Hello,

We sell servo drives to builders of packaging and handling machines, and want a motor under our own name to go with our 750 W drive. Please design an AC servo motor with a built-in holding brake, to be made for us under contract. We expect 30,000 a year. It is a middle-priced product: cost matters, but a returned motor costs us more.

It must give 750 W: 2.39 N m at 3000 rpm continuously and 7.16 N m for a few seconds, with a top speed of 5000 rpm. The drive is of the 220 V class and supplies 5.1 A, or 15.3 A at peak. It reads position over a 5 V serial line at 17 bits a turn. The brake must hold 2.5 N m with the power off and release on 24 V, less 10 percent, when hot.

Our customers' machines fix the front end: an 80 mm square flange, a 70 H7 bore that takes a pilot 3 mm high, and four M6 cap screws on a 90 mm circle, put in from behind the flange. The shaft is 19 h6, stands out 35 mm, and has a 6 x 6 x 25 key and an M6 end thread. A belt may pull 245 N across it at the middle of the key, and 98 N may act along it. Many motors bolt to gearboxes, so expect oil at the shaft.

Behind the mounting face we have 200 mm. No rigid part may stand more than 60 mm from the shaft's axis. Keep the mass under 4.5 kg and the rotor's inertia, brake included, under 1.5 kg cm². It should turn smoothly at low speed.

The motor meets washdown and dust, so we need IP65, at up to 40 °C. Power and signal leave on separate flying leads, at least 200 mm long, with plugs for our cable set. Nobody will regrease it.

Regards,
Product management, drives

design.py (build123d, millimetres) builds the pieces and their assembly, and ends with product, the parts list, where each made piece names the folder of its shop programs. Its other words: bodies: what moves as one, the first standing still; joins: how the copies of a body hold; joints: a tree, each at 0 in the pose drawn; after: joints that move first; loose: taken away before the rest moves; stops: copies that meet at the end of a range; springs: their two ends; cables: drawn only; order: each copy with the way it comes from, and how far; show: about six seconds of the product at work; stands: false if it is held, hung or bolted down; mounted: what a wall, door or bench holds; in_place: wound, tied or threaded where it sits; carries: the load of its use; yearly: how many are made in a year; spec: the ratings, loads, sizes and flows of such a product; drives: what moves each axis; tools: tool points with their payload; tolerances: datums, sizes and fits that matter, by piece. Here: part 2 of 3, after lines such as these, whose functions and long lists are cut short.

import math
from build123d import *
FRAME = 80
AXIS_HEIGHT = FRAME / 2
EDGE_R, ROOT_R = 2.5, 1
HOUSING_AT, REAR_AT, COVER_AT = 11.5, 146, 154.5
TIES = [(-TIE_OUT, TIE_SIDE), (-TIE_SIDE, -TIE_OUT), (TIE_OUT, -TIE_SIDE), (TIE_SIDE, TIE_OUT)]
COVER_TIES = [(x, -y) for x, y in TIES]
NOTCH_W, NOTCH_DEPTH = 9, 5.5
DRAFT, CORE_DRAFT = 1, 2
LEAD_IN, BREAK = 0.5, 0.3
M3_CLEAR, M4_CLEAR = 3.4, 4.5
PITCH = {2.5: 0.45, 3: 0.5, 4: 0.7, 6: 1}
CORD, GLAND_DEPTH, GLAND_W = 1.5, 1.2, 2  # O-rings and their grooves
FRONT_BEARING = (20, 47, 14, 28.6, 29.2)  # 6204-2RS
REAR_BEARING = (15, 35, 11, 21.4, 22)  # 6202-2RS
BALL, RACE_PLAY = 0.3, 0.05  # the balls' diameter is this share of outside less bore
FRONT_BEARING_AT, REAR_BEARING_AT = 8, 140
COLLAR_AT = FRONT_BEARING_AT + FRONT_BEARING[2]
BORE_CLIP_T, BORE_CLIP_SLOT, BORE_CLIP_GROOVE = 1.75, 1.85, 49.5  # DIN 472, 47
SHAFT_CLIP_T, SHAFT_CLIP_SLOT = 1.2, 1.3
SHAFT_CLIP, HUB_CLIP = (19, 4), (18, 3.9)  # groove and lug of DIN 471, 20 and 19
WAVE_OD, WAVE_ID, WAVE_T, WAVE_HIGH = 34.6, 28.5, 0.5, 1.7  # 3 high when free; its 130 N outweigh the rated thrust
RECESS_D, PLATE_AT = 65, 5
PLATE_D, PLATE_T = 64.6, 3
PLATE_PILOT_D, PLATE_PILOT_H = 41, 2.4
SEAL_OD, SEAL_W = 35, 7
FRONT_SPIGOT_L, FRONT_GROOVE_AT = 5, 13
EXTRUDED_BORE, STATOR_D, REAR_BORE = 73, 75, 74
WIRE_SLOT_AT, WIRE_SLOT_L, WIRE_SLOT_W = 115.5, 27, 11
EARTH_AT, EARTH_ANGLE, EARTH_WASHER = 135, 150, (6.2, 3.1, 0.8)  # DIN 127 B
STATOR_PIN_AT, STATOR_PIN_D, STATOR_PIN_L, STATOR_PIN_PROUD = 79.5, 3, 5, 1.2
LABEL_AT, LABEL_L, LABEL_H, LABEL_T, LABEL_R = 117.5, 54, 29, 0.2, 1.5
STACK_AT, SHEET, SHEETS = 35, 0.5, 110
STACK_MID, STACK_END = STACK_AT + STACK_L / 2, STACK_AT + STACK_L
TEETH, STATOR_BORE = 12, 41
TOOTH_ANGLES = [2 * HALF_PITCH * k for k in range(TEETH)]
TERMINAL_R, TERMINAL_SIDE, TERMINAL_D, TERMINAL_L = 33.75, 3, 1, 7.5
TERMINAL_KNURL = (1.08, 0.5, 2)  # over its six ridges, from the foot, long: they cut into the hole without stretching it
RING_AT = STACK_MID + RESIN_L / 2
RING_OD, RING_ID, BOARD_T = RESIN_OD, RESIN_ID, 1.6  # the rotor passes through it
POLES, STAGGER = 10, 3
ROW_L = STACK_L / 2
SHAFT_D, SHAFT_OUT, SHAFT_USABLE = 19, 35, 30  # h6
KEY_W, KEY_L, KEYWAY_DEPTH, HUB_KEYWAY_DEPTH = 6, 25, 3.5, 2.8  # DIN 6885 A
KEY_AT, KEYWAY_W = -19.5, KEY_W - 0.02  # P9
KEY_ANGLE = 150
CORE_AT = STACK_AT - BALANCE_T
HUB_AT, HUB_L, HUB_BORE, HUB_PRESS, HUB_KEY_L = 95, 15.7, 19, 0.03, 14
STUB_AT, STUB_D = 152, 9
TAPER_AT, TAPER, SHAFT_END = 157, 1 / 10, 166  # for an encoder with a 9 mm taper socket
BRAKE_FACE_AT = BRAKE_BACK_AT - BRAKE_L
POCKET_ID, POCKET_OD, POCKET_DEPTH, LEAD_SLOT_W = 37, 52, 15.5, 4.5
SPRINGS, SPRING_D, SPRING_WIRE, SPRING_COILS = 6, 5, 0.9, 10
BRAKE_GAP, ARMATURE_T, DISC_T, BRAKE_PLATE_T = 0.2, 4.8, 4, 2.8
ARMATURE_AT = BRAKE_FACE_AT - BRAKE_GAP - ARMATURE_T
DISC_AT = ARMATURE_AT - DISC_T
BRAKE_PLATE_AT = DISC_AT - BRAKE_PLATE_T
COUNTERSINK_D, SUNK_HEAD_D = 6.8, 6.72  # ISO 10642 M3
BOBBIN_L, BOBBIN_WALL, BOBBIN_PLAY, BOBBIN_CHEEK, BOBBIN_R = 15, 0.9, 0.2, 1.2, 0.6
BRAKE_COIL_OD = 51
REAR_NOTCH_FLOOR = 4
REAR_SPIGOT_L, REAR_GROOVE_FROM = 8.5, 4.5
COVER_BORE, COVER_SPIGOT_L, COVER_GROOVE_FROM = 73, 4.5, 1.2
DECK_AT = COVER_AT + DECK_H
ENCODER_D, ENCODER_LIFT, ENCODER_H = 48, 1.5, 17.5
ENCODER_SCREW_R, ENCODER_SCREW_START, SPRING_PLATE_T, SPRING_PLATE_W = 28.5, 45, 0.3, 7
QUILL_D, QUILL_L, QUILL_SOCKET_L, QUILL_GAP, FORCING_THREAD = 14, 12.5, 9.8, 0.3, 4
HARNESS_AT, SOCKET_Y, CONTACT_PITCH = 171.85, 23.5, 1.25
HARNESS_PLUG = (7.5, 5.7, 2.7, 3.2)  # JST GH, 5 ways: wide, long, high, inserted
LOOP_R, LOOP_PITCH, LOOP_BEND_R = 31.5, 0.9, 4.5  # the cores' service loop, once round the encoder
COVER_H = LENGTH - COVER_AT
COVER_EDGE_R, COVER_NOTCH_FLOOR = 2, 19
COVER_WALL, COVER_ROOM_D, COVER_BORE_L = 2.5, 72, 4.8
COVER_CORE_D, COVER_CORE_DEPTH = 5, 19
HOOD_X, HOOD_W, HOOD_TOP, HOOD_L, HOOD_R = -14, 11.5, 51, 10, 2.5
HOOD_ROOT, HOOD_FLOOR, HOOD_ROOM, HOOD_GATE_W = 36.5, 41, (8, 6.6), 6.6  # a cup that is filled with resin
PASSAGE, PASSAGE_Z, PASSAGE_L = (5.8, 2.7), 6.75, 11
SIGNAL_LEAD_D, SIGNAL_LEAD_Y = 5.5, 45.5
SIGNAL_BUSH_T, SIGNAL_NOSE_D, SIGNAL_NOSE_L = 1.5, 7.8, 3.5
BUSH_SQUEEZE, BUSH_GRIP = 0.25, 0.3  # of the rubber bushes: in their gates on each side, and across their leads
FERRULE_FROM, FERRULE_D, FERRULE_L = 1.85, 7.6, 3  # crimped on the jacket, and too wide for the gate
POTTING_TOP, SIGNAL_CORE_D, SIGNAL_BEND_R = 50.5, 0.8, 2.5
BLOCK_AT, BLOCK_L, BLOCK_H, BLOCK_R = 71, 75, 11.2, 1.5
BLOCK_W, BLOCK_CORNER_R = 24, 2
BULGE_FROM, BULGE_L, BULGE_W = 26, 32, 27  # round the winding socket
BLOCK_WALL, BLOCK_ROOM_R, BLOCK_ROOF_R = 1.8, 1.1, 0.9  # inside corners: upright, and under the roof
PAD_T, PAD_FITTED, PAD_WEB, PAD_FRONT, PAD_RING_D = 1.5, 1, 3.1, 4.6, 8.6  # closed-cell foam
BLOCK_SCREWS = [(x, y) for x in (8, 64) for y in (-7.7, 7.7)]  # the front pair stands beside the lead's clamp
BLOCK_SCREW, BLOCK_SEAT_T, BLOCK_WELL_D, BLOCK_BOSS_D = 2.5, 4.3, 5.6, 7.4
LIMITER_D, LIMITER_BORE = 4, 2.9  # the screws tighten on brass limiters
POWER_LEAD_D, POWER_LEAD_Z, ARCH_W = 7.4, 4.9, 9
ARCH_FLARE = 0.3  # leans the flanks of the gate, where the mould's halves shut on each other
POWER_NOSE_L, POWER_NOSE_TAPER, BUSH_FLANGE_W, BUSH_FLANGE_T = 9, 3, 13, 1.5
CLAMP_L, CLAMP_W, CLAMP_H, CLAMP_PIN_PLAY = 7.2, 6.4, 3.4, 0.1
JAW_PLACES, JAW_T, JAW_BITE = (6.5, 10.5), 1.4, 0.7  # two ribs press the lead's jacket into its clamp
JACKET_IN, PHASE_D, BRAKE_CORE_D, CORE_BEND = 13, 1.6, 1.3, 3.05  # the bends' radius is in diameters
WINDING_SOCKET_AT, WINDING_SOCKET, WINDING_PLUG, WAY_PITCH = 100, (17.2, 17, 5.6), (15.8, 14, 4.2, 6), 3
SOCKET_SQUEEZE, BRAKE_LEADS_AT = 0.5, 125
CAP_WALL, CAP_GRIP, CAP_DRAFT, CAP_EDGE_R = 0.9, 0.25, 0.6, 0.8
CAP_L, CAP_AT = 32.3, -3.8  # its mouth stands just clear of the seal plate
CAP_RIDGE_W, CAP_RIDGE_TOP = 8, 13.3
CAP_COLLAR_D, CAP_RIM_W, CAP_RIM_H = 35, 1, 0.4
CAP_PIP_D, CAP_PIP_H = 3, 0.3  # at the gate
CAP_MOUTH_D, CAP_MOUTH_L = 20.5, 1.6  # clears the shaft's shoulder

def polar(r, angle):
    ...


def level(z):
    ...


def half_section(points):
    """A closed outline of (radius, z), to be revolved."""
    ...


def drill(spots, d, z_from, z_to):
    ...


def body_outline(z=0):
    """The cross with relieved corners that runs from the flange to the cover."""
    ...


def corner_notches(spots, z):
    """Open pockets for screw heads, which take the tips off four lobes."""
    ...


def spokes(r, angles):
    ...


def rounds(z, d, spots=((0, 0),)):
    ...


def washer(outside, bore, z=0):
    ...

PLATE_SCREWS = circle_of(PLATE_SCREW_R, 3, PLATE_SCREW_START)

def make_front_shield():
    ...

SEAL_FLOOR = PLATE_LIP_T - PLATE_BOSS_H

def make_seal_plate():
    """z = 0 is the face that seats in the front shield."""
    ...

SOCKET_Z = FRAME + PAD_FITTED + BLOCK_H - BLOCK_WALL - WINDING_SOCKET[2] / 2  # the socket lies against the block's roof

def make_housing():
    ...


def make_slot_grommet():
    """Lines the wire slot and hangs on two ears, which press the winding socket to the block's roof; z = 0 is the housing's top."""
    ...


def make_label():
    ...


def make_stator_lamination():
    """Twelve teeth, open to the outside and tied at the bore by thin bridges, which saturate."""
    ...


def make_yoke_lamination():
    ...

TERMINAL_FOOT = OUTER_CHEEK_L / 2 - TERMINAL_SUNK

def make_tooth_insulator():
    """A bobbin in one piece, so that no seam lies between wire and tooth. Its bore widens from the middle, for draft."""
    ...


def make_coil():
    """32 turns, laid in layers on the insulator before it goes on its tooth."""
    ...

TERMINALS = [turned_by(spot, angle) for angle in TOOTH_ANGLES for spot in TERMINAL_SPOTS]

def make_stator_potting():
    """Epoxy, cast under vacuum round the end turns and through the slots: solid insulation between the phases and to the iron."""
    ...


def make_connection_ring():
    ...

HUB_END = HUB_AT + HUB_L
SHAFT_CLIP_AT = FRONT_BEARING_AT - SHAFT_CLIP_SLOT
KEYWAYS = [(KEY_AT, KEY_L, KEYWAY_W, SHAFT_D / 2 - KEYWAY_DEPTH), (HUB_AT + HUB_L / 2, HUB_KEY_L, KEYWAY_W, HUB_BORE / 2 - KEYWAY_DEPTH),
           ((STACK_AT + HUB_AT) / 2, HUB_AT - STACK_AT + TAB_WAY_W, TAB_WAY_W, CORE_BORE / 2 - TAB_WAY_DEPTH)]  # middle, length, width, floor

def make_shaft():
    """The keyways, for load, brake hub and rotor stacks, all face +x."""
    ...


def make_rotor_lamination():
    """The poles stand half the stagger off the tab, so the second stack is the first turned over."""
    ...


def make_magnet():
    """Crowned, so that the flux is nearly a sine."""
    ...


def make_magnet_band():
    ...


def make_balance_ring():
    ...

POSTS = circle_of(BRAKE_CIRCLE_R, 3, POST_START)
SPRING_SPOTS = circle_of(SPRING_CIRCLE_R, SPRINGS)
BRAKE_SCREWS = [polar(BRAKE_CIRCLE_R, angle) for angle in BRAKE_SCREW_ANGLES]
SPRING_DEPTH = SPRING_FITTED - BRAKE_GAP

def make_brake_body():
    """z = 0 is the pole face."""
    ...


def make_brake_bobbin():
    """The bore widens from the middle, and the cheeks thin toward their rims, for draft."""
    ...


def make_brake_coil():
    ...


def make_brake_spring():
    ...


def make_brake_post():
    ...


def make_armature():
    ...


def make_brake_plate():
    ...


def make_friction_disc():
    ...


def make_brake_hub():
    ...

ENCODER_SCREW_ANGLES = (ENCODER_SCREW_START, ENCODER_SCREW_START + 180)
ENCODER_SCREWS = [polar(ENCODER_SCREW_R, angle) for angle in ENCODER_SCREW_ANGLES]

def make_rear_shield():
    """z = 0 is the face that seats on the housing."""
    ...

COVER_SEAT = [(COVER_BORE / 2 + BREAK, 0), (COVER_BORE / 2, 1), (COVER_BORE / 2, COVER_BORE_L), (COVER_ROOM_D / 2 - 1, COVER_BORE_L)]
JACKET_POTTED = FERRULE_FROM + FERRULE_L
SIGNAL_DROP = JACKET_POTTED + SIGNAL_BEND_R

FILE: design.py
def cover_room():
    with BuildPart() as room:
        extrude(rounds(0, COVER_ROOM_D), COVER_H - COVER_WALL, taper=1.5 * DRAFT)
        fillet(room.edges().group_by(Axis.Z)[-1], ROOT_R)
    return room.part


def hood_cup(top):
    """The hollow of the hood, open upward, with the passage down into the cover behind the O-ring's land."""
    floor = Plane.XZ.offset(-HOOD_FLOOR)
    with BuildPart() as cup:
        for size, z, reach in ((HOOD_ROOM, HOOD_L / 2, HOOD_FLOOR - top), (PASSAGE, PASSAGE_Z, PASSAGE_L)):
            with BuildSketch(floor):
                with Locations((HOOD_X, z)):
                    RectangleRounded(*size, 0.5)
            with BuildSketch(floor.offset(reach)):
                with Locations((HOOD_X, z)):
                    RectangleRounded(*[side - 2 * reach * math.tan(math.radians(DRAFT)) for side in size], 0.5)
            loft()
    return cup.part


def hood_gate(top, grow=0):
    """The notch in the hood's front wall, into which the lead drops."""
    half = HOOD_GATE_W / 2 + grow
    flare = (top - SIGNAL_LEAD_Y) * math.tan(math.radians(DRAFT))
    with BuildSketch() as gate:
        with Locations((HOOD_X, SIGNAL_LEAD_Y)):
            Circle(half)
            Polygon((-half, 0), (half, 0), (half + flare, top - SIGNAL_LEAD_Y), (-half - flare, top - SIGNAL_LEAD_Y), align=None)
    return gate.sketch


def encoder_cover_casting():
    with BuildPart() as hood:
        with BuildSketch():
            with Locations((HOOD_X, HOOD_TOP)):
                RectangleRounded(HOOD_W, HOOD_TOP - HOOD_ROOT, HOOD_R, align=(Align.CENTER, Align.MAX))
        extrude(amount=HOOD_L, taper=DRAFT)
        fillet(hood.edges().group_by(Axis.Z)[-1], COVER_EDGE_R)
    with BuildPart() as casting:
        extrude(body_outline(), COVER_H, taper=DRAFT)
        fillet(casting.edges().group_by(Axis.Z)[-1], COVER_EDGE_R)
        add(hood.part)
        extrude(corner_notches(COVER_TIES, COVER_H), COVER_NOTCH_FLOOR - COVER_H, taper=CORE_DRAFT, mode=Mode.SUBTRACT)
        # Room, cored lobes and the hood's cup
        add(cover_room(), mode=Mode.SUBTRACT)
        extrude(rounds(0, COVER_CORE_D, TIES), COVER_CORE_DEPTH, taper=CORE_DRAFT, mode=Mode.SUBTRACT)
        extrude(rounds(0, M3_CLEAR + 1, COVER_TIES), COVER_NOTCH_FLOOR, taper=1.5 * DRAFT, mode=Mode.SUBTRACT)
        add(hood_cup(HOOD_TOP + 1), mode=Mode.SUBTRACT)
        extrude(hood_gate(HOOD_TOP + 1), HOOD_L / 2, mode=Mode.SUBTRACT)
    return casting.part


def make_encoder_cover():
    with BuildPart() as cover:
        add(encoder_cover_casting())
        revolve(half_section([(0, 0), *COVER_SEAT, (0, COVER_BORE_L)]), Axis.Z, mode=Mode.SUBTRACT)
    return cover.part


def make_signal_bush():
    """Fills the hood's gate and dams the resin; z = 0 is the cover's rim."""
    lead = [(HOOD_X, SIGNAL_LEAD_Y)]
    with BuildPart() as bush:
        extrude(hood_gate(POTTING_TOP, BUSH_SQUEEZE), SIGNAL_BUSH_T)
        extrude(rounds(0, SIGNAL_NOSE_D, lead), -SIGNAL_NOSE_L, taper=CORE_DRAFT)
        drill(lead, SIGNAL_LEAD_D - BUSH_GRIP, -SIGNAL_NOSE_L, SIGNAL_BUSH_T)
    return bush.part


def make_hood_potting():
    """Resin round the ferrule and the jacket's end, and round the cores all down the passage"""
    lead, bend_y = [(HOOD_X, SIGNAL_LEAD_Y)], SIGNAL_LEAD_Y - SIGNAL_BEND_R
    with BuildPart() as potting:
        add(hood_cup(POTTING_TOP))
        add(cover_room(), mode=Mode.SUBTRACT)
        drill(lead, SIGNAL_LEAD_D, 0, FERRULE_FROM)
        drill(lead, FERRULE_D, FERRULE_FROM, JACKET_POTTED)
        with BuildSketch(Plane.YZ.offset(HOOD_X)):
            with Locations((bend_y, JACKET_POTTED)):
                add(washer(2 * SIGNAL_BEND_R + LOOP_PITCH, 2 * SIGNAL_BEND_R - LOOP_PITCH))
                Rectangle(HOOD_L, HOOD_L, align=Align.MIN, mode=Mode.INTERSECT)
            with Locations((bend_y, SIGNAL_DROP)):
                Rectangle(2 * PASSAGE_L, LOOP_PITCH, align=(Align.MAX, Align.CENTER))
        extrude(amount=5 * LOOP_PITCH / 2, both=True, mode=Mode.SUBTRACT)
    return potting.part


# ---------------------------------------------------------------- power block

BLOCK_ROOM_H = BLOCK_H - BLOCK_WALL
ARCH_TOP, ARCH_L = BLOCK_ROOM_H - 0.05, BLOCK_WALL + BLOCK_ROOF_R + 0.2  # the lead's gate, through the wall and its fillet
BLOCK_PARTS = [(0, BLOCK_L, BLOCK_W), (BULGE_FROM, BULGE_L, BULGE_W)]  # from, long, wide


def block_outline(inset=0):
    with BuildSketch() as outline:
        for x, long, wide in BLOCK_PARTS:
            with Locations((x + long / 2, 0)):
                RectangleRounded(long - 2 * inset, wide - 2 * inset, max(BLOCK_CORNER_R - inset, 0.8))
    return outline.sketch


def arch(x, wide, top):
    """A round-topped gate across the block, open at its rim."""
    with BuildSketch(Plane.YZ.offset(x)) as gate:
        with Locations((0, top - wide / 2)):
            Circle(wide / 2)
        Polygon((-wide / 2 - ARCH_FLARE, 0), (wide / 2 + ARCH_FLARE, 0), (wide / 2, top - wide / 2), (-wide / 2, top - wide / 2), align=None)
    return gate.sketch


def block_room(x, long, wide, bosses=()):
    """The hollow under one part of the block, with all its corners rounded."""
    with BuildPart() as room:
        with BuildSketch() as plan:
            with Locations((x + long / 2, 0)):
                Rectangle(long - 2 * BLOCK_WALL, wide - 2 * BLOCK_WALL)
            if bosses:
                add(rounds(0, BLOCK_BOSS_D, bosses), mode=Mode.SUBTRACT)
            fillet([v for v in plan.vertices() if abs(v.Y) > wide / 2 - BLOCK_WALL - 0.01], BLOCK_ROOM_R)
        extrude(amount=BLOCK_ROOM_H)
        draft(room.faces().filter_by(Axis.Z, reverse=True), Plane.XY, DRAFT)
        fillet(room.edges().group_by(Axis.Z)[-1], BLOCK_ROOF_R)
    return room.part


def block_jaw(x):
    """A rib's section, rounded into the roof."""
    with BuildSketch(Plane.XZ) as jaw:
        with Locations((x, BLOCK_ROOM_H)):
            Rectangle(3 * JAW_T, BLOCK_WALL / 2, align=(Align.CENTER, Align.MIN))
            Trapezoid(JAW_T, BLOCK_ROOM_H - POWER_LEAD_Z - 1, 90 - DRAFT, rotation=180, align=(Align.CENTER, Align.MIN))
        fillet(jaw.vertices().group_by(Axis.Y)[1].sort_by(Axis.X)[1:3], JAW_T / 2)
    return jaw.sketch


def make_power_block():
    with BuildPart() as block:
        for x, long, wide in BLOCK_PARTS:
            with BuildPart() as section:
                with BuildSketch():
                    with Locations((x + long / 2, 0)):
                        RectangleRounded(long, wide, BLOCK_CORNER_R)
                extrude(amount=BLOCK_H, taper=DRAFT)
                fillet(section.edges().group_by(Axis.Z)[-1], BLOCK_R)
        # Room, jaws for the lead, and screw wells
        add(block_room(*BLOCK_PARTS[0], BLOCK_SCREWS), mode=Mode.SUBTRACT)
        add(block_room(*BLOCK_PARTS[1]), mode=Mode.SUBTRACT)
        for x in JAW_PLACES:
            extrude(block_jaw(x), BLOCK_SCREWS[1][1], both=True)
        for x in JAW_PLACES:
            extrude(arch(x, POWER_LEAD_D, POWER_LEAD_Z + POWER_LEAD_D / 2 - JAW_BITE), JAW_T, both=True, mode=Mode.SUBTRACT)
        extrude(rounds(BLOCK_H, BLOCK_WELL_D, BLOCK_SCREWS), BLOCK_SEAT_T - BLOCK_H, taper=DRAFT, mode=Mode.SUBTRACT)
        drill(BLOCK_SCREWS, LIMITER_D, 0, BLOCK_SEAT_T)
        extrude(arch(0, ARCH_W, ARCH_TOP), ARCH_L, mode=Mode.SUBTRACT)
    return block.part


def make_block_gasket():
    with BuildPart() as gasket:
        with BuildSketch():
            add(block_outline())
            add(block_outline(PAD_WEB), mode=Mode.SUBTRACT)
            with Locations((PAD_FRONT, 0)):
                Rectangle(PAD_WEB, BLOCK_W - PAD_WEB, align=(Align.MAX, Align.CENTER))  # under the bush's flange
            with Locations(*BLOCK_SCREWS):
                Circle(PAD_RING_D / 2)
                Circle(LIMITER_D / 2, mode=Mode.SUBTRACT)
        extrude(amount=PAD_T)
    return gasket.part


def make_power_bush():
    """Stands in the block's gate, tight on the lead."""
    with BuildPart() as bush:
        with BuildSketch(Plane.YZ.offset(BLOCK_WALL + 0.1)):
            Rectangle(BUSH_FLANGE_W, BLOCK_ROOM_H + BUSH_SQUEEZE, align=(Align.CENTER, Align.MIN))
        extrude(amount=BUSH_FLANGE_T)
        fillet(bush.edges().group_by(Axis.Z)[-1].sort_by(Axis.X)[0], BLOCK_ROOF_R)  # lies in the corner under the roof
        extrude(arch(0, ARCH_W + 2 * BUSH_SQUEEZE, BLOCK_ROOM_H + BUSH_SQUEEZE), ARCH_L)
        with BuildSketch(Plane.YZ):
            with Locations((0, POWER_LEAD_Z)):
                Circle(ARCH_W / 2 + BUSH_SQUEEZE)
        extrude(amount=-POWER_NOSE_L, taper=POWER_NOSE_TAPER)
        with Locations(Location((0, 0, POWER_LEAD_Z), (0, 90, 0))):
            Cylinder((POWER_LEAD_D - BUSH_GRIP) / 2, 2 * POWER_NOSE_L, mode=Mode.SUBTRACT)
    return bush.part


def make_cable_clamp():
    """A saddle under the power lead, pegged by the stator pin; z = 0 stands on the housing."""
    with BuildPart() as clamp:
        with BuildSketch():
            RectangleRounded(CLAMP_L, CLAMP_W, 1)
        extrude(amount=CLAMP_H, taper=DRAFT)
        with Locations(Location((0, 0, PAD_FITTED + POWER_LEAD_Z), (0, 90, 0))):
            Cylinder(POWER_LEAD_D / 2, 2 * CLAMP_L, mode=Mode.SUBTRACT)
        drill([(0, 0)], STATOR_PIN_D + CLAMP_PIN_PLAY, 0, STATOR_PIN_PROUD + CLAMP_PIN_PLAY)
    return clamp.part


# ---------------------------------------------------------------- shipping cap

def cap_outline(z, inset):
    """The cap's section at its mouth, with the ridge for the key on +x."""
    flare = CAP_L * math.tan(math.radians(CAP_DRAFT))
    with BuildSketch(level(z)) as outline:
        Circle((SHAFT_D - CAP_GRIP) / 2 + CAP_WALL + flare - inset)
        Rectangle(CAP_RIDGE_TOP + flare - inset, CAP_RIDGE_W + 2 * (flare - inset), align=(Align.MIN, Align.CENTER))
        fillet(outline.vertices().group_by(Axis.X)[-1], 1.6 - inset)
        fillet([v for v in outline.vertices() if 0 < v.X < SHAFT_D / 2 + CAP_WALL and abs(v.Y) > 1], 0.5 + inset)
    return outline.sketch


def make_shaft_cap():
    """z = 0 is the mouth; the closed end points to +z."""
    with BuildPart() as cap:
        extrude(cap_outline(0, 0), CAP_L, taper=CAP_DRAFT)
        fillet(cap.edges().group_by(Axis.Z)[-1], CAP_EDGE_R)
        rim = CAP_COLLAR_D / 2
        revolve(half_section([(0, 0), (rim, 0), (rim - 0.1, CAP_WALL + CAP_RIM_H), (rim - CAP_RIM_W, CAP_WALL + CAP_RIM_H),
                              (rim - CAP_RIM_W - CAP_RIM_H, CAP_WALL), (0, CAP_WALL)]), Axis.Z)
        extrude(rounds(CAP_L, CAP_PIP_D), CAP_PIP_H, taper=45)
        extrude(cap_outline(0, CAP_WALL), CAP_L - CAP_WALL, taper=CAP_DRAFT, mode=Mode.SUBTRACT)
        revolve(half_section([(0, 0), (CAP_MOUTH_D / 2, 0), (SHAFT_D / 2, CAP_MOUTH_L), (0, CAP_MOUTH_L)]), Axis.Z, mode=Mode.SUBTRACT)
    return cap.part


# ---------------------------------------------------------------- bought parts

def make_cap_screw(d, long):
    """ISO 4762."""
    head, key = {3: (5.5, 2.5), 4: (7, 3)}[d]
    with BuildPart() as screw:
        revolve(half_section([(0, -long), (0.39 * d, -long), (d / 2, 0.12 * d - long), (d / 2, 0), (head / 2, 0), (head / 2, 0.9 * d), (0.45 * head, d), (0, d)]), Axis.Z)
        with BuildSketch(level(d)):
            RegularPolygon(key / 2, 6, major_radius=False)
        extrude(amount=-0.55 * d, mode=Mode.SUBTRACT)
    return screw.part


def make_pan_screw(d, long):
    """ISO 7045."""
    head, high = {2.5: (5, 2.1), 3: (5.6, 2.4)}[d]
    with BuildPart() as screw:
        with BuildSketch(Plane.XZ):
            with BuildLine():
                Polyline((0.28 * head, high), (0, high), (0, -long), (0.38 * d, -long), (d / 2, 0.12 * d - long), (d / 2, 0), (head / 2, 0), (head / 2, 0.45 * high))
                TangentArc((head / 2, 0.45 * high), (0.28 * head, high), tangent=(0, 1))
            make_face()
        revolve(axis=Axis.Z)
        with BuildSketch(level(high)):
            Rectangle(0.52 * head, 0.13 * head)
            Rectangle(0.13 * head, 0.52 * head)
        extrude(amount=-0.6 * high, mode=Mode.SUBTRACT)
    return screw.part


def make_sunk_screw(long):
    """ISO 10642 M3."""
    with BuildPart() as screw:
        revolve(half_section([(0, -long), (1.2, -long), (1.5, 0.3 - long), (1.5, 1.5 - SUNK_HEAD_D / 2), (SUNK_HEAD_D / 2, 0), (0, 0)]), Axis.Z)
        with BuildSketch():
            RegularPolygon(1, 6, major_radius=False)
        extrude(amount=-1.3, mode=Mode.SUBTRACT)
    return screw.part


def make_bearing_ring(bearing, inner):
    """One ring of a sealed ball bearing."""
    bore, outside, wide, inner_d, seal_d = bearing
    with BuildPart() as ring:
        extrude(washer(inner_d, bore) if inner else washer(outside, seal_d), wide)
        chamfer(ring.edges().filter_by(GeomType.CIRCLE).group_by(SortBy.RADIUS)[0 if inner else -1], BREAK)
        with Locations((0, 0, wide / 2)):
            Torus((outside + bore) / 4, BALL * (outside - bore) / 2 + (0 if inner else RACE_PLAY), mode=Mode.ADD if inner else Mode.SUBTRACT)
    return ring.part


def make_sleeve(outside, bore, long):
    with BuildPart() as sleeve:
        extrude(washer(outside, bore), long)
    return sleeve.part


def make_pin(d, long):
    with BuildPart() as pin:
        extrude(rounds(0, d), long)
        chamfer(pin.edges().filter_by(GeomType.CIRCLE), BREAK)
    return pin.part


def make_terminal_pin():
    over, start, long = TERMINAL_KNURL
    with BuildPart() as pin:
        add(make_pin(TERMINAL_D, TERMINAL_L))
        with BuildSketch(level(start)):
            RegularPolygon(over / 2, 6)
        extrude(amount=long)
    return pin.part


def make_o_ring(bore):
    with BuildPart() as ring:
        Torus((bore + CORD) / 2, CORD / 2)
    return ring.part


def make_key(long):
    """DIN 6885 A; it lies along x with its underside on z = 0."""
    with BuildPart() as key:
        with BuildSketch():
            SlotOverall(long, KEY_W)
        extrude(amount=KEY_W)
        chamfer(key.faces().sort_by(Axis.Z)[0].edges() + key.faces().sort_by(Axis.Z)[-1].edges(), BREAK)
    return key.part


def make_shaft_seal():
    """The dry side lies on z = 0; the open side with the spring faces the oil."""
    r, h, w = FRONT_BEARING[0] / 2, (SEAL_OD - FRONT_BEARING[0]) / 2, SEAL_W
    case = [(0.93, 0), (1, 0.1), (1, 0.9), (0.93, 1), (0.76, 1), (0.72, 0.95), (0.72, 0.28)]
    lip = [(0.3, 0.28), (0.25, 0.42), (0.3, 0.56), (0.3, 0.76), (0.36, 0.8), (0.36, 0.88), (0.3, 0.95), (0.23, 0.95), (0, 0.72), (0.205, 0.28), (0.22, 0)]
    with BuildPart() as seal:
        with BuildSketch(Plane.XZ):
            with BuildLine():
                Polyline(*[(r + a * h, b * w) for a, b in case], *[(r + a * w, b * w) for a, b in lip], close=True)
            make_face()
            with Locations((r + 0.34 * w, 0.66 * w)):
                Circle(0.07 * w)  # garter spring
            with BuildLine():
                Polyline(*[(r + a * w, b * w) for a, b in [(0.25, 0.02), (0.25, 0.2), (0, 0.1), (0, 0.04)]], close=True)  # dust lip
            make_face()
        revolve(axis=Axis.Z)
    return seal.part


def make_wave_washer():
    wave = (WAVE_HIGH - WAVE_T) / 2
    rims = [Edge.make_spline([(*polar(d / 2, a), wave + polar(wave, 3 * a)[0]) for a in range(0, 360, 10)], periodic=True) for d in (WAVE_ID, WAVE_OD)]
    with BuildPart() as spring:
        extrude(Face.make_surface_from_curves(*rims), amount=WAVE_T, dir=(0, 0, 1))
    return spring.part


def make_bore_circlip():
    outer, lug, back, hole, gap = BORE_CLIP_GROOVE / 2, 6.4, 4.4, 2.5, 7.3
    reach, across = outer - lug + hole, gap / 2 + hole
    turn = math.asin(across / reach)
    with BuildPart() as ring:
        with BuildSketch() as flat:
            Circle(outer + back)
            with Locations((0, -0.2 * back)):
                Circle(outer - 0.8 * back, mode=Mode.SUBTRACT)
            with Locations(Location((0, 0, 0), (0, 0, math.degrees(turn)))):
                with Locations((-gap / 4, -outer)):
                    Rectangle(2 * hole + gap / 2, 2 * lug)
            mirror(about=Plane.YZ)
            Circle(outer, mode=Mode.INTERSECT)
            Rectangle(gap, 2 * outer, align=(Align.CENTER, Align.MAX), mode=Mode.SUBTRACT)
            fillet(flat.vertices(), 0.2 * back)
            with Locations(*[(side * across, -reach * math.cos(turn)) for side in (-1, 1)]):
                Circle(hole / 2, mode=Mode.SUBTRACT)
        extrude(amount=BORE_CLIP_T)
    return ring.part


def make_shaft_circlip(bottom_d, lug):
    inner, back, hole, gap = bottom_d / 2, 2.6, 2, 3.6
    across = (gap + lug) / 2
    with BuildPart() as ring:
        with BuildSketch() as flat:
            with Locations((0, 0.2 * back)):
                Circle(inner + 0.8 * back)
            with Locations((-across, -0.6 * inner), (across, -0.6 * inner)):
                Rectangle(lug, inner + lug, align=(Align.CENTER, Align.MAX))
            Circle(inner + lug, mode=Mode.INTERSECT)
            Circle(inner, mode=Mode.SUBTRACT)
            Rectangle(gap, inner + 2 * lug, align=(Align.CENTER, Align.MAX), mode=Mode.SUBTRACT)
            fillet(flat.vertices(), 0.15 * back)
            down = math.sqrt((inner + lug - hole) ** 2 - across**2)
            with Locations((-across, -down), (across, -down)):
                Circle(hole / 2, mode=Mode.SUBTRACT)
        extrude(amount=SHAFT_CLIP_T)
    return ring.part


LUG_T, LUG_RING, LUG_HOLE, LUG_BARREL, LUG_NECK, LUG_L = 0.75, 5.7, 3.2, 3.4, 4.2, 9


def make_earth_lug():
    """The wire leaves along +x."""
    with BuildPart() as lug:
        with BuildSketch():
            Circle(LUG_RING / 2)
            Rectangle(LUG_NECK + 0.6, 0.85 * LUG_BARREL, align=(Align.MIN, Align.CENTER))
            Circle(LUG_HOLE / 2, mode=Mode.SUBTRACT)
        extrude(amount=LUG_T)
        with BuildSketch(Plane.YZ.offset(LUG_NECK)):
            with Locations((0, LUG_BARREL / 2 + 0.05)):
                Circle(LUG_BARREL / 2)
                Circle(LUG_BARREL / 2 - LUG_T, mode=Mode.SUBTRACT)
        extrude(amount=LUG_L - LUG_NECK)
    return lug.part


def make_latched_plug(wide, long, high, inserted):
    """Goes in along -y, until its socket's mouth stands at y = 0."""
    with BuildPart() as plug:
        with Locations((0, -inserted, 0)):
            Box(wide, long, high, align=(Align.CENTER, Align.MIN, Align.CENTER))
        with BuildSketch(Plane.YZ):
            Polygon((-2.4, high / 2), (-1.05, high / 2), (-1.05, high / 2 + 0.45), align=None)  # latch, which keys it too
        extrude(amount=1.5, both=True)
    return plug.part


def plug_room(wide, long, high, inserted):
    with BuildPart() as room:
        with Locations((0, -inserted, 0)):
            Box(wide + 0.1, long, high + 0.1, align=(Align.CENTER, Align.MIN, Align.CENTER))
        with Locations((0, -1, 0)):
            Box(3.2, 1.5, 2 * high, align=(Align.CENTER, Align.MAX, Align.MIN))  # window for the latch
    return room.part


def make_winding_socket():
    """The mouth is at y = 0 and faces +y."""
    with BuildPart() as socket:
        Box(*WINDING_SOCKET, align=(Align.CENTER, Align.MAX, Align.CENTER))
        add(plug_room(*WINDING_PLUG), mode=Mode.SUBTRACT)
    return socket.part


def make_encoder_body():
    """Disc, optics, board and bearings are shut inside; z = 0 is the face of the spring plate's two feet."""
    knee = ENCODER_D / 2 + SPRING_PLATE_T
    with BuildPart() as body:
        extrude(washer(ENCODER_D, QUILL_D + 2 * QUILL_GAP, ENCODER_LIFT), ENCODER_H - ENCODER_LIFT)
        chamfer(body.edges().filter_by(GeomType.CIRCLE).group_by(SortBy.RADIUS)[-1], LEAD_IN)
        for side, long, z, thick in ((-1, QUILL_D / 2, ENCODER_LIFT - SPRING_PLATE_T, SPRING_PLATE_T), (1, SPRING_PLATE_T, 0, ENCODER_LIFT), (1, SPRING_PLATE_W + 0.5, 0, SPRING_PLATE_T)):
            with BuildSketch(level(z)):
                with spokes(knee + side * long / 2, ENCODER_SCREW_ANGLES):
                    Rectangle(long, SPRING_PLATE_W)
            extrude(amount=thick)
        drill(ENCODER_SCREWS, M3_CLEAR, 0, SPRING_PLATE_T)
        with Locations((0, SOCKET_Y, HARNESS_AT - DECK_AT)):
            add(plug_room(*HARNESS_PLUG), mode=Mode.SUBTRACT)
    return body.part


def make_encoder_quill():
    """The encoder's hollow shaft. Its M3 screw passes through an M4 thread, by which a longer screw forces it off the taper."""
    with BuildPart() as quill:
        revolve(half_section([(STUB_D / 2, 0), (QUILL_D / 2, 0), (QUILL_D / 2, QUILL_L), (FORCING_THREAD / 2, QUILL_L), (FORCING_THREAD / 2, QUILL_SOCKET_L),
                              ((STUB_D - TAPER * QUILL_SOCKET_L) / 2, QUILL_SOCKET_L)]), Axis.Z)
    return quill.part


PLUG_PITCH, PLUG_WALL, PLUG_L, PLUG_WAY = 4.2, 0.7, 24, 3.4


def plug_height(rows):
    return rows * PLUG_PITCH + 2 * PLUG_WALL


def make_lead_plug(rows):
    """A plug housing of three ways a row, with its latch; the lead enters at x = 0"""
    with BuildPart() as plug:
        Box(PLUG_L, plug_height(3), plug_height(rows), align=(Align.MIN, Align.CENTER, Align.CENTER))
        with BuildSketch(Plane.YZ.offset(PLUG_L)):
            with GridLocations(PLUG_PITCH, PLUG_PITCH, 3, rows):
                RectangleRounded(PLUG_WAY, PLUG_WAY, 0.6)
        extrude(amount=-PLUG_L / 2, mode=Mode.SUBTRACT)
        with BuildSketch(Plane.XZ):
            top = plug_height(rows) / 2
            Polygon((PLUG_L - 7, top), (PLUG_L - 3, top), (PLUG_L - 7, top + 1.5), align=None)
        extrude(amount=PLUG_WAY / 2, both=True)
    return plug.part


# ---------------------------------------------------------------- places

MOTOR = Location(Plane((0, 0, AXIS_HEIGHT), x_dir=(0, 1, 0), z_dir=(1, 0, 0)))
FORWARD = Rot(180, 0, 0)  # turns a piece's +z to the front


def at(station, spot=(0, 0), turn=0):
    return MOTOR * Pos(*spot, station) * Rot(0, 0, turn)


def point(station, spot=(0, 0)):
    return [station, spot[0], AXIS_HEIGHT + spot[1]]


BLOCK = Pos(BLOCK_AT, 0, FRAME + PAD_FITTED)
ROW_SHEETS = SHEETS // 2
ROW_ANGLES = (KEY_ANGLE + STAGGER / 2, KEY_ANGLE - STAGGER / 2)
POWER_PLUG_AT, SIGNAL_PLUG_AT = (82, 68, plug_height(2) / 2), (84, 92, plug_height(3) / 2)
LEAD_Z = FRAME + PAD_FITTED + POWER_LEAD_Z
WINDING_MOUTH = Location((WINDING_SOCKET_AT, 0, SOCKET_Z), (0, 0, 90))

if __name__ == "__main__":
    stator_lamination, yoke_lamination, rotor_lamination = make_stator_lamination(), make_yoke_lamination(), make_rotor_lamination()
    tooth_insulator, coil, terminal, magnet = make_tooth_insulator(), make_coil(), make_terminal_pin(), make_magnet()
    balance_ring, brake_spring, brake_post = make_balance_ring(), make_brake_spring(), make_brake_post()
    shield_screw, brake_screw, cover_screw = make_cap_screw(4, 16), make_cap_screw(4, 25), make_cap_screw(3, 25)
    plate_screw, encoder_screw, block_screw, post_screw = make_pan_screw(3, 8), make_pan_screw(3, 6), make_pan_screw(BLOCK_SCREW, 8), make_sunk_screw(16)
    limiter = make_sleeve(LIMITER_D, LIMITER_BORE, BLOCK_SEAT_T + PAD_FITTED)
    assembly = Compound(children=[
        at(HOUSING_AT) * make_housing(),  # Housing-1
        at(0) * make_front_shield(),  # Front shield-1
        at(PLATE_AT) * make_seal_plate(),  # Seal plate-1
        at(REAR_AT) * make_rear_shield(),  # Rear shield-1
        at(COVER_AT) * make_encoder_cover(),  # Encoder cover-1
        Location((LABEL_AT, -FRAME / 2, AXIS_HEIGHT), (90, 0, 0)) * make_label(),  # Label-1
        *[at(NOTCH_DEPTH, spot) * FORWARD * shield_screw for spot in TIES],  # Shield screw with thread lock
        *[at(REAR_AT + REAR_NOTCH_FLOOR, spot) * shield_screw for spot in TIES],  # Shield screw with thread lock
        *[at(COVER_AT + COVER_NOTCH_FLOOR, spot) * cover_screw for spot in COVER_TIES],  # Cover screw
        *[at(PLATE_AT - PLATE_T, spot) * FORWARD * plate_screw for spot in PLATE_SCREWS],  # Seal plate screw with thread lock
        at(PLATE_AT + SEAL_FLOOR + SEAL_W) * FORWARD * make_shaft_seal(),  # Shaft seal-1
        at(PLATE_AT + GLAND_DEPTH / 2) * make_o_ring(PLATE_PILOT_D),  # Seal plate O-ring-1
        at(FRONT_GROOVE_AT + GLAND_W / 2) * make_o_ring(STATOR_D - 2 * CORD),  # Front O-ring-1
        at(REAR_AT - REAR_GROOVE_FROM + GLAND_W / 2) * make_o_ring(REAR_BORE - 2 * CORD),  # Rear O-ring-1
        at(COVER_AT + COVER_GROOVE_FROM + GLAND_W / 2) * make_o_ring(COVER_BORE - 2 * CORD),  # Cover O-ring-1
        at(FRONT_BEARING_AT) * make_bearing_ring(FRONT_BEARING, inner=True),  # Front bearing inner ring-1
        at(FRONT_BEARING_AT) * make_bearing_ring(FRONT_BEARING, inner=False),  # Front bearing outer ring-1
        at(REAR_BEARING_AT) * make_bearing_ring(REAR_BEARING, inner=True),  # Rear bearing inner ring-1
        at(REAR_BEARING_AT) * make_bearing_ring(REAR_BEARING, inner=False),  # Rear bearing outer ring-1
        at(COLLAR_AT + BORE_CLIP_SLOT - BORE_CLIP_T) * make_bore_circlip(),  # Bore circlip-1
        at(SHAFT_CLIP_AT) * make_shaft_circlip(*SHAFT_CLIP),  # Shaft circlip-1
        at(REAR_BEARING_AT + REAR_BEARING[2]) * make_wave_washer(),  # Wave washer-1
        *[at(STACK_AT + k * SHEET) * stator_lamination for k in range(SHEETS)],  # Stator lamination
        *[at(STACK_AT + k * SHEET) * yoke_lamination for k in range(SHEETS)],  # Yoke lamination
        *[at(STACK_MID, turn=angle) * tooth_insulator for angle in TOOTH_ANGLES],  # Tooth insulator
        *[at(STACK_MID, turn=angle) * coil for angle in TOOTH_ANGLES],  # Stator coil
        *[at(STACK_MID + TERMINAL_FOOT, spot) * terminal for spot in TERMINALS],  # Terminal pin
        at(STACK_MID) * make_stator_potting(),  # Stator potting-1
        at(RING_AT) * make_connection_ring(),  # Connection ring-1
        at(0, turn=KEY_ANGLE) * make_shaft(),  # Shaft-1
        at(KEY_AT, turn=KEY_ANGLE) * Location((KEYWAYS[0][3], 0, 0), (0, 90, 0)) * make_key(KEY_L),  # Shaft key-1
        at(CAP_AT, turn=KEY_ANGLE) * FORWARD * make_shaft_cap(),  # Shaft cap-1
        *[at(STACK_AT + k * SHEET, turn=KEY_ANGLE) * rotor_lamination for k in range(ROW_SHEETS)],  # Rotor lamination
        *[at(STACK_AT + (k + 1) * SHEET, turn=KEY_ANGLE) * FORWARD * rotor_lamination for k in range(ROW_SHEETS, SHEETS)],  # Rotor lamination
        *[at(STACK_AT + row * ROW_L, turn=ROW_ANGLES[row] + 360 / POLES * k) * magnet for row in (0, 1) for k in range(POLES)],  # Rotor magnet
        at(STACK_AT) * make_magnet_band(),  # Magnet band-1
        *[at(station) * balance_ring for station in (CORE_AT, STACK_END)],  # Balance ring
        at(KEYWAYS[1][0], turn=KEY_ANGLE) * Location((KEYWAYS[1][3], 0, 0), (0, 90, 0)) * make_key(HUB_KEY_L),  # Hub key-1

        at(HUB_AT, turn=KEY_ANGLE) * make_brake_hub(),  # Brake hub-1
        at(HUB_END + SHAFT_CLIP_SLOT - SHAFT_CLIP_T, turn=KEY_ANGLE + 45) * make_shaft_circlip(*HUB_CLIP),  # Hub circlip-1
        at(DISC_AT, turn=KEY_ANGLE) * make_friction_disc(),  # Friction disc-1
        at(BRAKE_FACE_AT) * make_brake_body(),  # Brake body-1
        at(BRAKE_FACE_AT + POCKET_DEPTH - BOBBIN_L) * make_brake_bobbin(),  # Brake bobbin-1
        at(BRAKE_FACE_AT + POCKET_DEPTH - BOBBIN_L) * make_brake_coil(),  # Brake coil-1
        *[at(BRAKE_FACE_AT - BRAKE_GAP, spot) * brake_spring for spot in SPRING_SPOTS],  # Brake spring
        at(ARMATURE_AT) * make_armature(),  # Brake armature-1
        *[at(DISC_AT, spot) * brake_post for spot in POSTS],  # Brake post
        at(BRAKE_PLATE_AT) * make_brake_plate(),  # Brake plate-1
        *[at(BRAKE_PLATE_AT + (COUNTERSINK_D - SUNK_HEAD_D) / 2, spot) * FORWARD * post_screw for spot in POSTS],  # Post screw with thread lock
        *[at(DECK_AT, spot) * brake_screw for spot in BRAKE_SCREWS],  # Brake screw with thread lock
        at(DECK_AT) * make_encoder_body(),  # Encoder body-1
        at(TAPER_AT) * make_encoder_quill(),  # Encoder hub-1
        at(TAPER_AT + QUILL_L) * make_cap_screw(3, 10),  # Hub screw with thread lock-1
        *[at(DECK_AT + SPRING_PLATE_T, spot) * encoder_screw for spot in ENCODER_SCREWS],  # Encoder screw with thread lock
        at(HARNESS_AT, (0, SOCKET_Y)) * make_latched_plug(*HARNESS_PLUG),  # Board plug-1
        at(COVER_AT) * make_signal_bush(),  # Encoder lead grommet-1
        at(COVER_AT + FERRULE_FROM, (HOOD_X, SIGNAL_LEAD_Y)) * make_sleeve(FERRULE_D, SIGNAL_LEAD_D, FERRULE_L),  # Lead ferrule-1
        at(COVER_AT) * make_hood_potting(),  # Hood potting-1
        Pos(STATOR_PIN_AT, 0, FRAME + STATOR_PIN_PROUD - STATOR_PIN_L) * make_pin(STATOR_PIN_D, STATOR_PIN_L),  # Stator pin-1
        Pos(WIRE_SLOT_AT, 0, FRAME) * make_slot_grommet(),  # Slot grommet-1
        WINDING_MOUTH * make_winding_socket(),  # Winding socket-1
        WINDING_MOUTH * make_latched_plug(*WINDING_PLUG),  # Winding plug-1
        *[BLOCK * Pos(x, y, -PAD_FITTED) * limiter for x, y in BLOCK_SCREWS],  # Compression limiter
        BLOCK * make_power_block(),  # Power block-1
        Pos(BLOCK_AT, 0, FRAME) * make_block_gasket(),  # Block gasket-1
        BLOCK * make_power_bush(),  # Power lead grommet-1
        Pos(STATOR_PIN_AT, 0, FRAME) * make_cable_clamp(),  # Cable clamp-1
        *[BLOCK * Pos(x, y, BLOCK_SEAT_T) * block_screw for x, y in BLOCK_SCREWS],  # Block screw with sealant
        Location((EARTH_AT, 0, FRAME), (0, 0, EARTH_ANGLE)) * make_earth_lug(),  # Earth lug-1
        Pos(EARTH_AT, 0, FRAME + LUG_T) * make_sleeve(*EARTH_WASHER),  # Earth washer-1
        Pos(EARTH_AT, 0, FRAME + LUG_T + EARTH_WASHER[2]) * make_pan_screw(3, 5),  # Earth screw-1
        Pos(*POWER_PLUG_AT) * make_lead_plug(2),  # Power plug-1
        Pos(*SIGNAL_PLUG_AT) * make_lead_plug(3),  # Encoder plug-1
    ])


# ---------------------------------------------------------------- product

def copies(name, last, first=1):
    return [f"{name}-{k}" for k in range(first, last + 1)]


def made(folder, material, finish, **more):
    return {"folder": folder, "material": material, "finish": finish, **more}


def bought(name, material, finish, grams, **more):
    return {"bought": name, "material": material, "finish": finish, "grams": grams, **more}


def held(datums, *features):
    return {"general": "ISO 2768-mK", "datums": [list(datum) for datum in datums], "features": list(features)}


def fit(d, z, size, **more):
    return {"at": [d / 2, 0, z], "size": size, **more}


def shoulder(r, z, within=0.05):
    return {"at": [r, 0, z], "place": within}


def thickness(high, r, within=0.02):
    return held([(r, 0, 0)], shoulder(r, high, within))


def put(names, way, travel):
    return {"put": [names] if isinstance(names, str) else names, "from": way, "travel": travel}


def wire(d, finish, *stations):
    """A core or cable on the frame, through (point, heading) pairs."""
    return {"d": d, "finish": finish, "through": [["frame", list(p), [v / math.hypot(*w) for v in w]] for p, w in stations]}


def lead(d, points):
    """Forward through its grommet, then heading from each point's neighbour to the next, and back into its plug."""
    ways = [[b - a for a, b in zip(before, after)] for before, after in zip(points[1:], points[3:])]
    return wire(d, "black rubber", *zip(points, [FRONT, FRONT, *ways, REAR]))


def bent(d, finish, *corners):
    """A core from corner to corner, with round bends."""
    points = [Vector(*corner) for corner in corners]
    ways = [(b - a).normalized() for a, b in zip(points, points[1:])]
    stations = [(points[0], ways[0])]
    for corner, before, after in zip(points[1:], ways, ways[1:]):
        r, half = CORE_BEND * d, math.radians(before.get_angle(after)) / 2
        middle = corner + (after - before).normalized() * r * (1 / math.cos(half) - 1)
        stations += [(corner - before * r * math.tan(half), before), (middle, before + after), (corner + after * r * math.tan(half), after)]
    return wire(d, finish, *stations, (points[-1], ways[-1]))


FRONT, REAR, UP, DOWN = [-1, 0, 0], [1, 0, 0], [0, 0, 1], [0, 0, -1]
PAINT = "#2f2d2b paint"
SEAT_R = FRAME / 2 - 1  # on the faces where shields and housing meet
STATOR_SHEETS, YOKE_SHEETS, ROTOR_SHEETS = (copies(f"{name} lamination", SHEETS) for name in ("Stator", "Yoke", "Rotor"))
MAGNETS, COILS, INSULATORS = copies("Rotor magnet", 2 * POLES), copies("Stator coil", TEETH), copies("Tooth insulator", TEETH)
TERMINAL_PINS, BRAKE_SPRINGS, LIMITERS = copies("Terminal pin", 2 * TEETH), copies("Brake spring", SPRINGS), copies("Compression limiter", 4)
KEY_WAY = [0, *polar(1, KEY_ANGLE)]
ENCODER = "optical encoder unit, 17 bit serial, 5 V 0.1 A, 48 mm, closed, with sealed bearings, spring plate, 9 mm taper socket and JST GH socket"
FRONT_BALLS = "deep groove ball bearing 6204-2RS, 20 x 47 x 14, sealed and greased for life"
REAR_BALLS = "deep groove ball bearing 6202-2RS, 15 x 35 x 11, sealed and greased for life"

JACKET_END, RING_FACE = BLOCK_AT + JACKET_IN, RING_AT + BOARD_T
PLUG_TAIL, SOCKET_TAIL = WINDING_SOCKET_AT + WINDING_PLUG[3] - WINDING_PLUG[1], WINDING_SOCKET_AT + WINDING_SOCKET[1]
SIGNAL_Z, SIGNAL_END = AXIS_HEIGHT + SIGNAL_LEAD_Y, COVER_AT + JACKET_POTTED
# The power lead's cores: thickness, colour, place in the jacket, and way of the winding plug
PHASES = [(PHASE_D, "red plastic", (1.6, 0.9), 1), (PHASE_D, "white plastic", (0, 1.8), 0), (PHASE_D, "black plastic", (-1.6, 0.9), -1)]
BRAKE_CORES = [(BRAKE_CORE_D, "yellow plastic", (1.9, -0.7), 2), (BRAKE_CORE_D, "blue plastic", (-1.9, -0.7), -2)]


def lead_core(d, finish, spot, way):
    """From the jacket to its way of the winding plug."""
    inside, contact, straight = (spot[0], LEAD_Z + spot[1]), (way * WAY_PITCH, SOCKET_Z), 2.4
    return bent(d, finish, (JACKET_END, *inside), (JACKET_END + straight, *inside), (PLUG_TAIL - straight, *contact), (PLUG_TAIL, *contact))


def phase_core(d, finish, way, pad):
    """From the winding socket, in a loop that lets it be lifted, down the housing's slot and ahead of the brake, to its hole in the connection ring."""
    y, bend = way * WAY_PITCH, CORE_BEND * d + 0.05
    turn_at, drop_at, low = SOCKET_TAIL + bend, RING_FACE + bend, SOCKET_Z - 2 * bend
    return bent(d, finish, (SOCKET_TAIL, y, SOCKET_Z), (turn_at, y, SOCKET_Z), (turn_at, y, low), (drop_at, y, low), point(drop_at, pad), point(RING_FACE, pad))


def brake_core(d, finish, way):
    """From the winding socket, round the phases and down the slot, into the brake's coil pocket."""
    y, side = way * WAY_PITCH, math.copysign(1, way)
    return bent(d, finish, (SOCKET_TAIL, y, SOCKET_Z), (BRAKE_LEADS_AT, y, SOCKET_Z), point(BRAKE_LEADS_AT, (side, REAR_BORE / 2)), point(BRAKE_LEADS_AT, (side, BRAKE_COIL_OD / 2)))


def earth_core():
    """From the jacket, along the block's wall and past the socket, into its lug."""
    inside, lane, barrel_z = LEAD_Z - 1.6, (9, FRAME + 2.4), FRAME + LUG_BARREL / 2 + 0.05
    lug = [(EARTH_AT + x, y) for x, y in (polar(r, EARTH_ANGLE) for r in (lane[0] / math.sin(math.radians(EARTH_ANGLE)), LUG_L + 1, LUG_NECK + 1))]
    return bent(PHASE_D, "green and yellow plastic", (JACKET_END, 0, inside), (JACKET_END + 3, 0, inside), (WINDING_SOCKET_AT - 1, *lane),
                (lug[0][0], *lane), (*lug[1], barrel_z), (*lug[2], barrel_z))


def signal_core(finish, k):
    """From the jacket, down the hood's passage and once round the encoder, to contact k (-2 to 2) of its plug: 0.2 m, so that the cover can be laid aside."""
    x, contact, loop_r, drop = HOOD_X + k * LOOP_PITCH, k * CONTACT_PITCH, LOOP_R - k * LOOP_PITCH, COVER_AT + SIGNAL_DROP
    in_r, out_r = LOOP_BEND_R + k * LOOP_PITCH, LOOP_BEND_R - k * LOOP_PITCH
    first, last = math.degrees(math.acos((x - in_r) / (loop_r + in_r))), math.degrees(math.acos((contact + out_r) / (loop_r - out_r))) + 360
    climb = (HARNESS_AT - drop) / math.radians(last - first) / loop_r

    def on_arc(station, centre, r, angle, sense, rise=0):
        u, v = polar(r, angle)
        return point(station, (centre[0] + u, centre[1] + v)), (rise, *polar(sense, angle + 90))

    down = [((SIGNAL_END + u, x, SIGNAL_Z - SIGNAL_BEND_R + v), (v, 0, -u)) for u, v in (polar(SIGNAL_BEND_R, angle) for angle in (90, 60, 30, 0))]
    into = [on_arc(drop, polar(loop_r + in_r, first), in_r, (first - 180) * n / 2, -1) for n in range(3)]
    loop = [on_arc(drop + (HARNESS_AT - drop) * n / 10, (0, 0), loop_r, first + (last - first) * n / 10, 1, climb) for n in range(1, 10)]
    out = [on_arc(HARNESS_AT, polar(loop_r - out_r, last), out_r, last + (540 - last) * n / 3, 1) for n in range(4)]
    return wire(SIGNAL_CORE_D, finish, *down, *into, *loop, *out, (point(HARNESS_AT, (contact, SOCKET_Y + HARNESS_PLUG[1] - HARNESS_PLUG[3])), DOWN))


product = {
    "name": "AC servo motor, 80 mm frame, 750 W, with brake",
    "yearly": 30000,
    "pieces": {
        "Housing": made("housing", "aluminium 6063-T6", PAINT),
        "Front shield": made("front_shield", "aluminium A380", "aluminium", inside=PAINT),  # its edges are painted too; only face and seats are bright
        "Seal plate": made("seal_plate", "aluminium A380", "black paint"),
        "Rear shield": made("rear_shield", "aluminium A380", PAINT),
        "Encoder cover": made("encoder_cover", "aluminium A380", PAINT),
        "Label": made("label", "PET", "white plastic"),
        "Stator lamination": made("stator_lamination", "electrical steel M400-50A", "steel"),
        "Yoke lamination": made("yoke_lamination", "electrical steel M400-50A", "steel"),
        "Tooth insulator": made("tooth_insulator", "PBT-GF30 V0", "#e6dcc0 plastic"),
        "Connection ring": made("connection_ring", "FR4", "green"),
        "Shaft": made("shaft", "steel C45", "bright steel"),
        "Shaft cap": made("shaft_cap", "LDPE", "#0aa2e8 plastic", flexible=True),
        "Rotor lamination": made("rotor_lamination", "electrical steel M400-50A", "steel"),
        "Balance ring": made("balance_ring", "brass C260", "brass"),
        "Brake hub": made("brake_hub", "sintered steel", "steel"),
        "Friction disc": made("friction_disc", "bakelite", "#4a3524 plastic"),
        "Brake body": made("brake_body", "sintered steel", "steel"),  # of soft iron powder without carbon
        "Brake bobbin": made("brake_bobbin", "PBT-GF30 V0", "#e6dcc0 plastic"),
        "Brake spring": made("brake_spring", "spring steel", "steel"),
        "Brake armature": made("brake_armature", "steel DC01", "steel"),
        "Brake post": made("brake_post", "free-cutting steel 11SMnPb30", "steel"),
        "Brake plate": made("brake_plate", "steel DC01", "steel"),
        "Encoder lead grommet": made("encoder_grommet", "rubber NBR", "black rubber"),
        "Power block": made("power_block", "PA6-GF30 V0", "#26282b plastic"),
        "Block gasket": made("block_gasket", "foam", "black rubber"),  # closed-cell EPDM
        "Slot grommet": made("slot_grommet", "rubber NBR", "black rubber"),
        "Power lead grommet": made("power_grommet", "rubber NBR", "black rubber"),
        "Cable clamp": made("cable_clamp", "PA6-GF30 V0", "#26282b plastic"),
        "Stator coil": bought("enamelled copper wire 0.85, grade 2, class F, 32 turns, 0.14 ohm", "copper", "copper", 23),
        "Terminal pin": bought("knurled terminal pin for bobbins, tinned copper, 1 x 7.5", "copper, tinned", "tin", 0.05),
        "Stator potting": bought("epoxy casting resin, filled, class F", "epoxy", "black plastic", 50),
        "Brake coil": bought("enamelled copper wire 0.236, 1000 turns, 56 ohm: brake coil 24 V 10 W, holds 2.5 N m", "copper", "copper", 55),
        "Rotor magnet": bought("NdFeB arc magnet N45SH, 10.3 x 3.4 x 27.5", "NdFeB", "nickel", 6),
        "Magnet band": bought("aramid roving in epoxy, wound 0.2 thick", "aramid fibre", "#c9a43a plastic", 2, flexible=True),  # limp as it is wound, stiff once cured
        "Encoder body": bought(ENCODER, "aluminium", "aluminium", 60),
        "Encoder hub": bought(ENCODER, "stainless steel", "bright steel", 15,
                              threads=[{"male": False, "d": FORCING_THREAD, "pitch": PITCH[FORCING_THREAD], "from": [0, 0, QUILL_L], "to": [0, 0, QUILL_SOCKET_L]}]),
        "Front bearing inner ring": bought(FRONT_BALLS, "bearing steel 100Cr6", "bright steel", 52),
        "Front bearing outer ring": bought(FRONT_BALLS, "bearing steel 100Cr6", "bright steel", 54),
        "Rear bearing inner ring": bought(REAR_BALLS, "bearing steel 100Cr6", "bright steel", 21),
        "Rear bearing outer ring": bought(REAR_BALLS, "bearing steel 100Cr6", "bright steel", 24),
        "Bore circlip": bought("bore circlip DIN 472 47 x 1.75, groove 49.5 x 1.85", "spring steel", "blackened spring steel", 6.5, flexible=True),
        "Shaft circlip": bought("shaft circlip DIN 471 20 x 1.2, groove 19 x 1.3", "spring steel", "blackened spring steel", 1.3, flexible=True),
        "Hub circlip": bought("shaft circlip DIN 471 19 x 1.2, groove 18 x 1.3", "spring steel", "blackened spring steel", 1.2, flexible=True),
        "Wave washer": bought("wave spring washer for bearing 6202, 34.6 x 28.5 x 0.5, 130 N at 1.7", "spring steel", "bright steel", 1.2, flexible=True),
        "Shaft seal": bought("rotary shaft seal 20 x 35 x 7, type AS, fkm", "rubber FKM", "black rubber", 10),
        "Seal plate O-ring": {"bought": "ORING 41x1.5"},
        "Front O-ring": {"bought": "ORING 72x1.5"},
        "Rear O-ring": {"bought": "ORING 71x1.5"},
        "Cover O-ring": {"bought": "ORING 70x1.5"},
        "Shaft key": bought("parallel key DIN6885 A 6 x 6 x 25, steel C45", "steel C45", "bright steel", 6.7),
        "Hub key": bought("parallel key DIN6885 A 6 x 6 x 14, steel C45", "steel C45", "bright steel", 3.6),
        "Shield screw with thread lock": {"bought": "ISO4762 M4x16", "finish": "blackened steel"},
        "Brake screw with thread lock": {"bought": "ISO4762 M4x25", "finish": "blackened steel"},
        "Cover screw": {"bought": "ISO4762 M3x25", "finish": "blackened steel"},
        "Hub screw with thread lock": {"bought": "ISO4762 M3x10", "finish": "blackened steel"},
        "Seal plate screw with thread lock": {"bought": "ISO7045 M3x8", "finish": "blackened steel"},
        "Block screw with sealant": {"bought": "ISO7045 M2.5x8", "finish": "blackened steel"},
        "Encoder screw with thread lock": {"bought": "ISO7045 M3x6"},
        "Earth screw": {"bought": "ISO7045 M3x5"},
        "Post screw with thread lock": {"bought": "ISO10642 M3x16"},
        "Stator pin": {"bought": "ISO2338 3x5"},
        "Compression limiter": bought("knurled brass compression limiter M2.5, 4 x 2.9 x 5.3", "brass", "brass", 0.2),
        "Hood potting": bought("epoxy potting resin", "epoxy", "black plastic", 0.7),
        "Lead ferrule": bought("brass crimp ferrule for a 5.5 mm cable, 7.6 x 3", "brass", "brass", 0.5),
        "Winding socket": bought("wire-to-wire socket, keyed, 5 ways in a row, 3 mm pitch, 600 V 8.5 A", "PA66", "black plastic", 1.5),
        "Winding plug": bought("wire-to-wire plug with latch, keyed, 5 ways in a row, 3 mm pitch, 600 V 8.5 A", "PA66", "black plastic", 1.2),
        "Earth washer": bought("spring lock washer M3, DIN 127 B, 3.1 x 6.2 x 0.8", "spring steel", "zinc steel", 0.1),
        "Earth lug": bought("bare crimp ring terminal M3, 0.5-1.5 mm2", "copper, tinned", "tin", 0.4),
        "Board plug": bought("JST GH plug GHR-05V-S, 5 ways, 1 A", "PBT", "white plastic", 0.1),
        "Power plug": bought("power plug, 6 ways, 4.2 mm pitch, 600 V 9 A", "PA66", "#e8e4d8 plastic", 5),
        "Encoder plug": bought("signal plug, 9 ways, 4.2 mm pitch", "PA66", "#e8e4d8 plastic", 6),
    },
    "bodies": {  # the friction disc also floats a tenth along its hub
        "frame": ["Housing-1"],
        "rotor": ["Shaft-1", "Shaft key-1", "Shaft circlip-1", *ROTOR_SHEETS, *MAGNETS, "Magnet band-1", *copies("Balance ring", 2), "Hub key-1", "Brake hub-1", "Hub circlip-1",
                  "Friction disc-1", "Front bearing inner ring-1", "Rear bearing inner ring-1", "Encoder hub-1", "Hub screw with thread lock-1"],
        "armature": ["Brake armature-1"],
        "cap": ["Shaft cap-1"],
    },
    "joins": [
        *[[star, yoke, "press"] for star, yoke in zip(STATOR_SHEETS, YOKE_SHEETS)],
        *[[sheet, "Housing-1", "press"] for sheet in YOKE_SHEETS],
        *[[sheet, "Shaft-1", "press"] for sheet in ROTOR_SHEETS],
        *[[name, "Stator potting-1", "glue"] for name in (*INSULATORS, *COILS, YOKE_SHEETS[0], YOKE_SHEETS[-1])],
        *[[name, other, how] for k, name in enumerate(TERMINAL_PINS)
          for other, how in ((INSULATORS[k // 2], "press"), (COILS[k // 2], "solder"), ("Connection ring-1", "solder"))],
        *[[name, f"Balance ring-{k // POLES + 1}", "glue"] for k, name in enumerate(MAGNETS)],
        *[["Magnet band-1", name, "glue"] for name in MAGNETS],
        *[[name, "Shaft-1", "press"] for name in ("Balance ring-1", "Balance ring-2", "Brake hub-1", "Shaft key-1", "Hub key-1",
                                                  "Front bearing inner ring-1", "Rear bearing inner ring-1")],
        ["Front bearing outer ring-1", "Front shield-1", "glue"],
        ["Stator pin-1", "Housing-1", "press"],
        ["Slot grommet-1", "Housing-1", "press"],
        *[[name, "Power block-1", "press"] for name in LIMITERS],
        *[["Hood potting-1", name, "glue"] for name in ("Encoder cover-1", "Encoder lead grommet-1", "Lead ferrule-1")],
        ["Shaft seal-1", "Seal plate-1", "press"],
        ["Brake coil-1", "Brake bobbin-1", "glue"],
        ["Brake bobbin-1", "Brake body-1", "glue"],
        ["Board plug-1", "Encoder body-1", "snap"],
        ["Winding plug-1", "Winding socket-1", "snap"],
        ["Label-1", "Housing-1", "glue"],
    ],
    "joints": [
        {"name": "shaft", "type": "hinge", "on": "frame", "moves": "rotor", "at": point(0), "axis": REAR, "after": {"brake": BRAKE_GAP}},
        # The brake coil pulls the armature to 0.2, the springs return it to 0
        {"name": "brake", "type": "slide", "on": "frame", "moves": "armature", "at": point(ARMATURE_AT), "axis": REAR, "range": [0, BRAKE_GAP]},
        {"name": "cap", "type": "slide", "on": "rotor", "moves": "cap", "at": point(-SHAFT_OUT), "axis": FRONT, "range": [0, 50], "loose": True},
    ],
    "stops": [{"joint": "brake", "at": 0, "between": ["Brake armature-1", "Friction disc-1"]},
              {"joint": "brake", "at": BRAKE_GAP, "between": ["Brake armature-1", "Brake body-1"]}],
    "springs": [{"copy": name, "from": ["frame", point(BRAKE_FACE_AT + SPRING_DEPTH, spot)], "to": ["armature", point(BRAKE_FACE_AT - BRAKE_GAP, spot)]}
                for name, spot in zip(BRAKE_SPRINGS, SPRING_SPOTS)],
    "drives": [{"joint": "shaft", "by": ["Stator coil-1", "Rotor magnet-1"], "rated": 2.39, "peak": 7.16, "speed": 5000 * 6, "brake": True}],
    "tools": [{"on": "Shaft-1", "at": point(KEY_AT), "payload_kg": 25}],
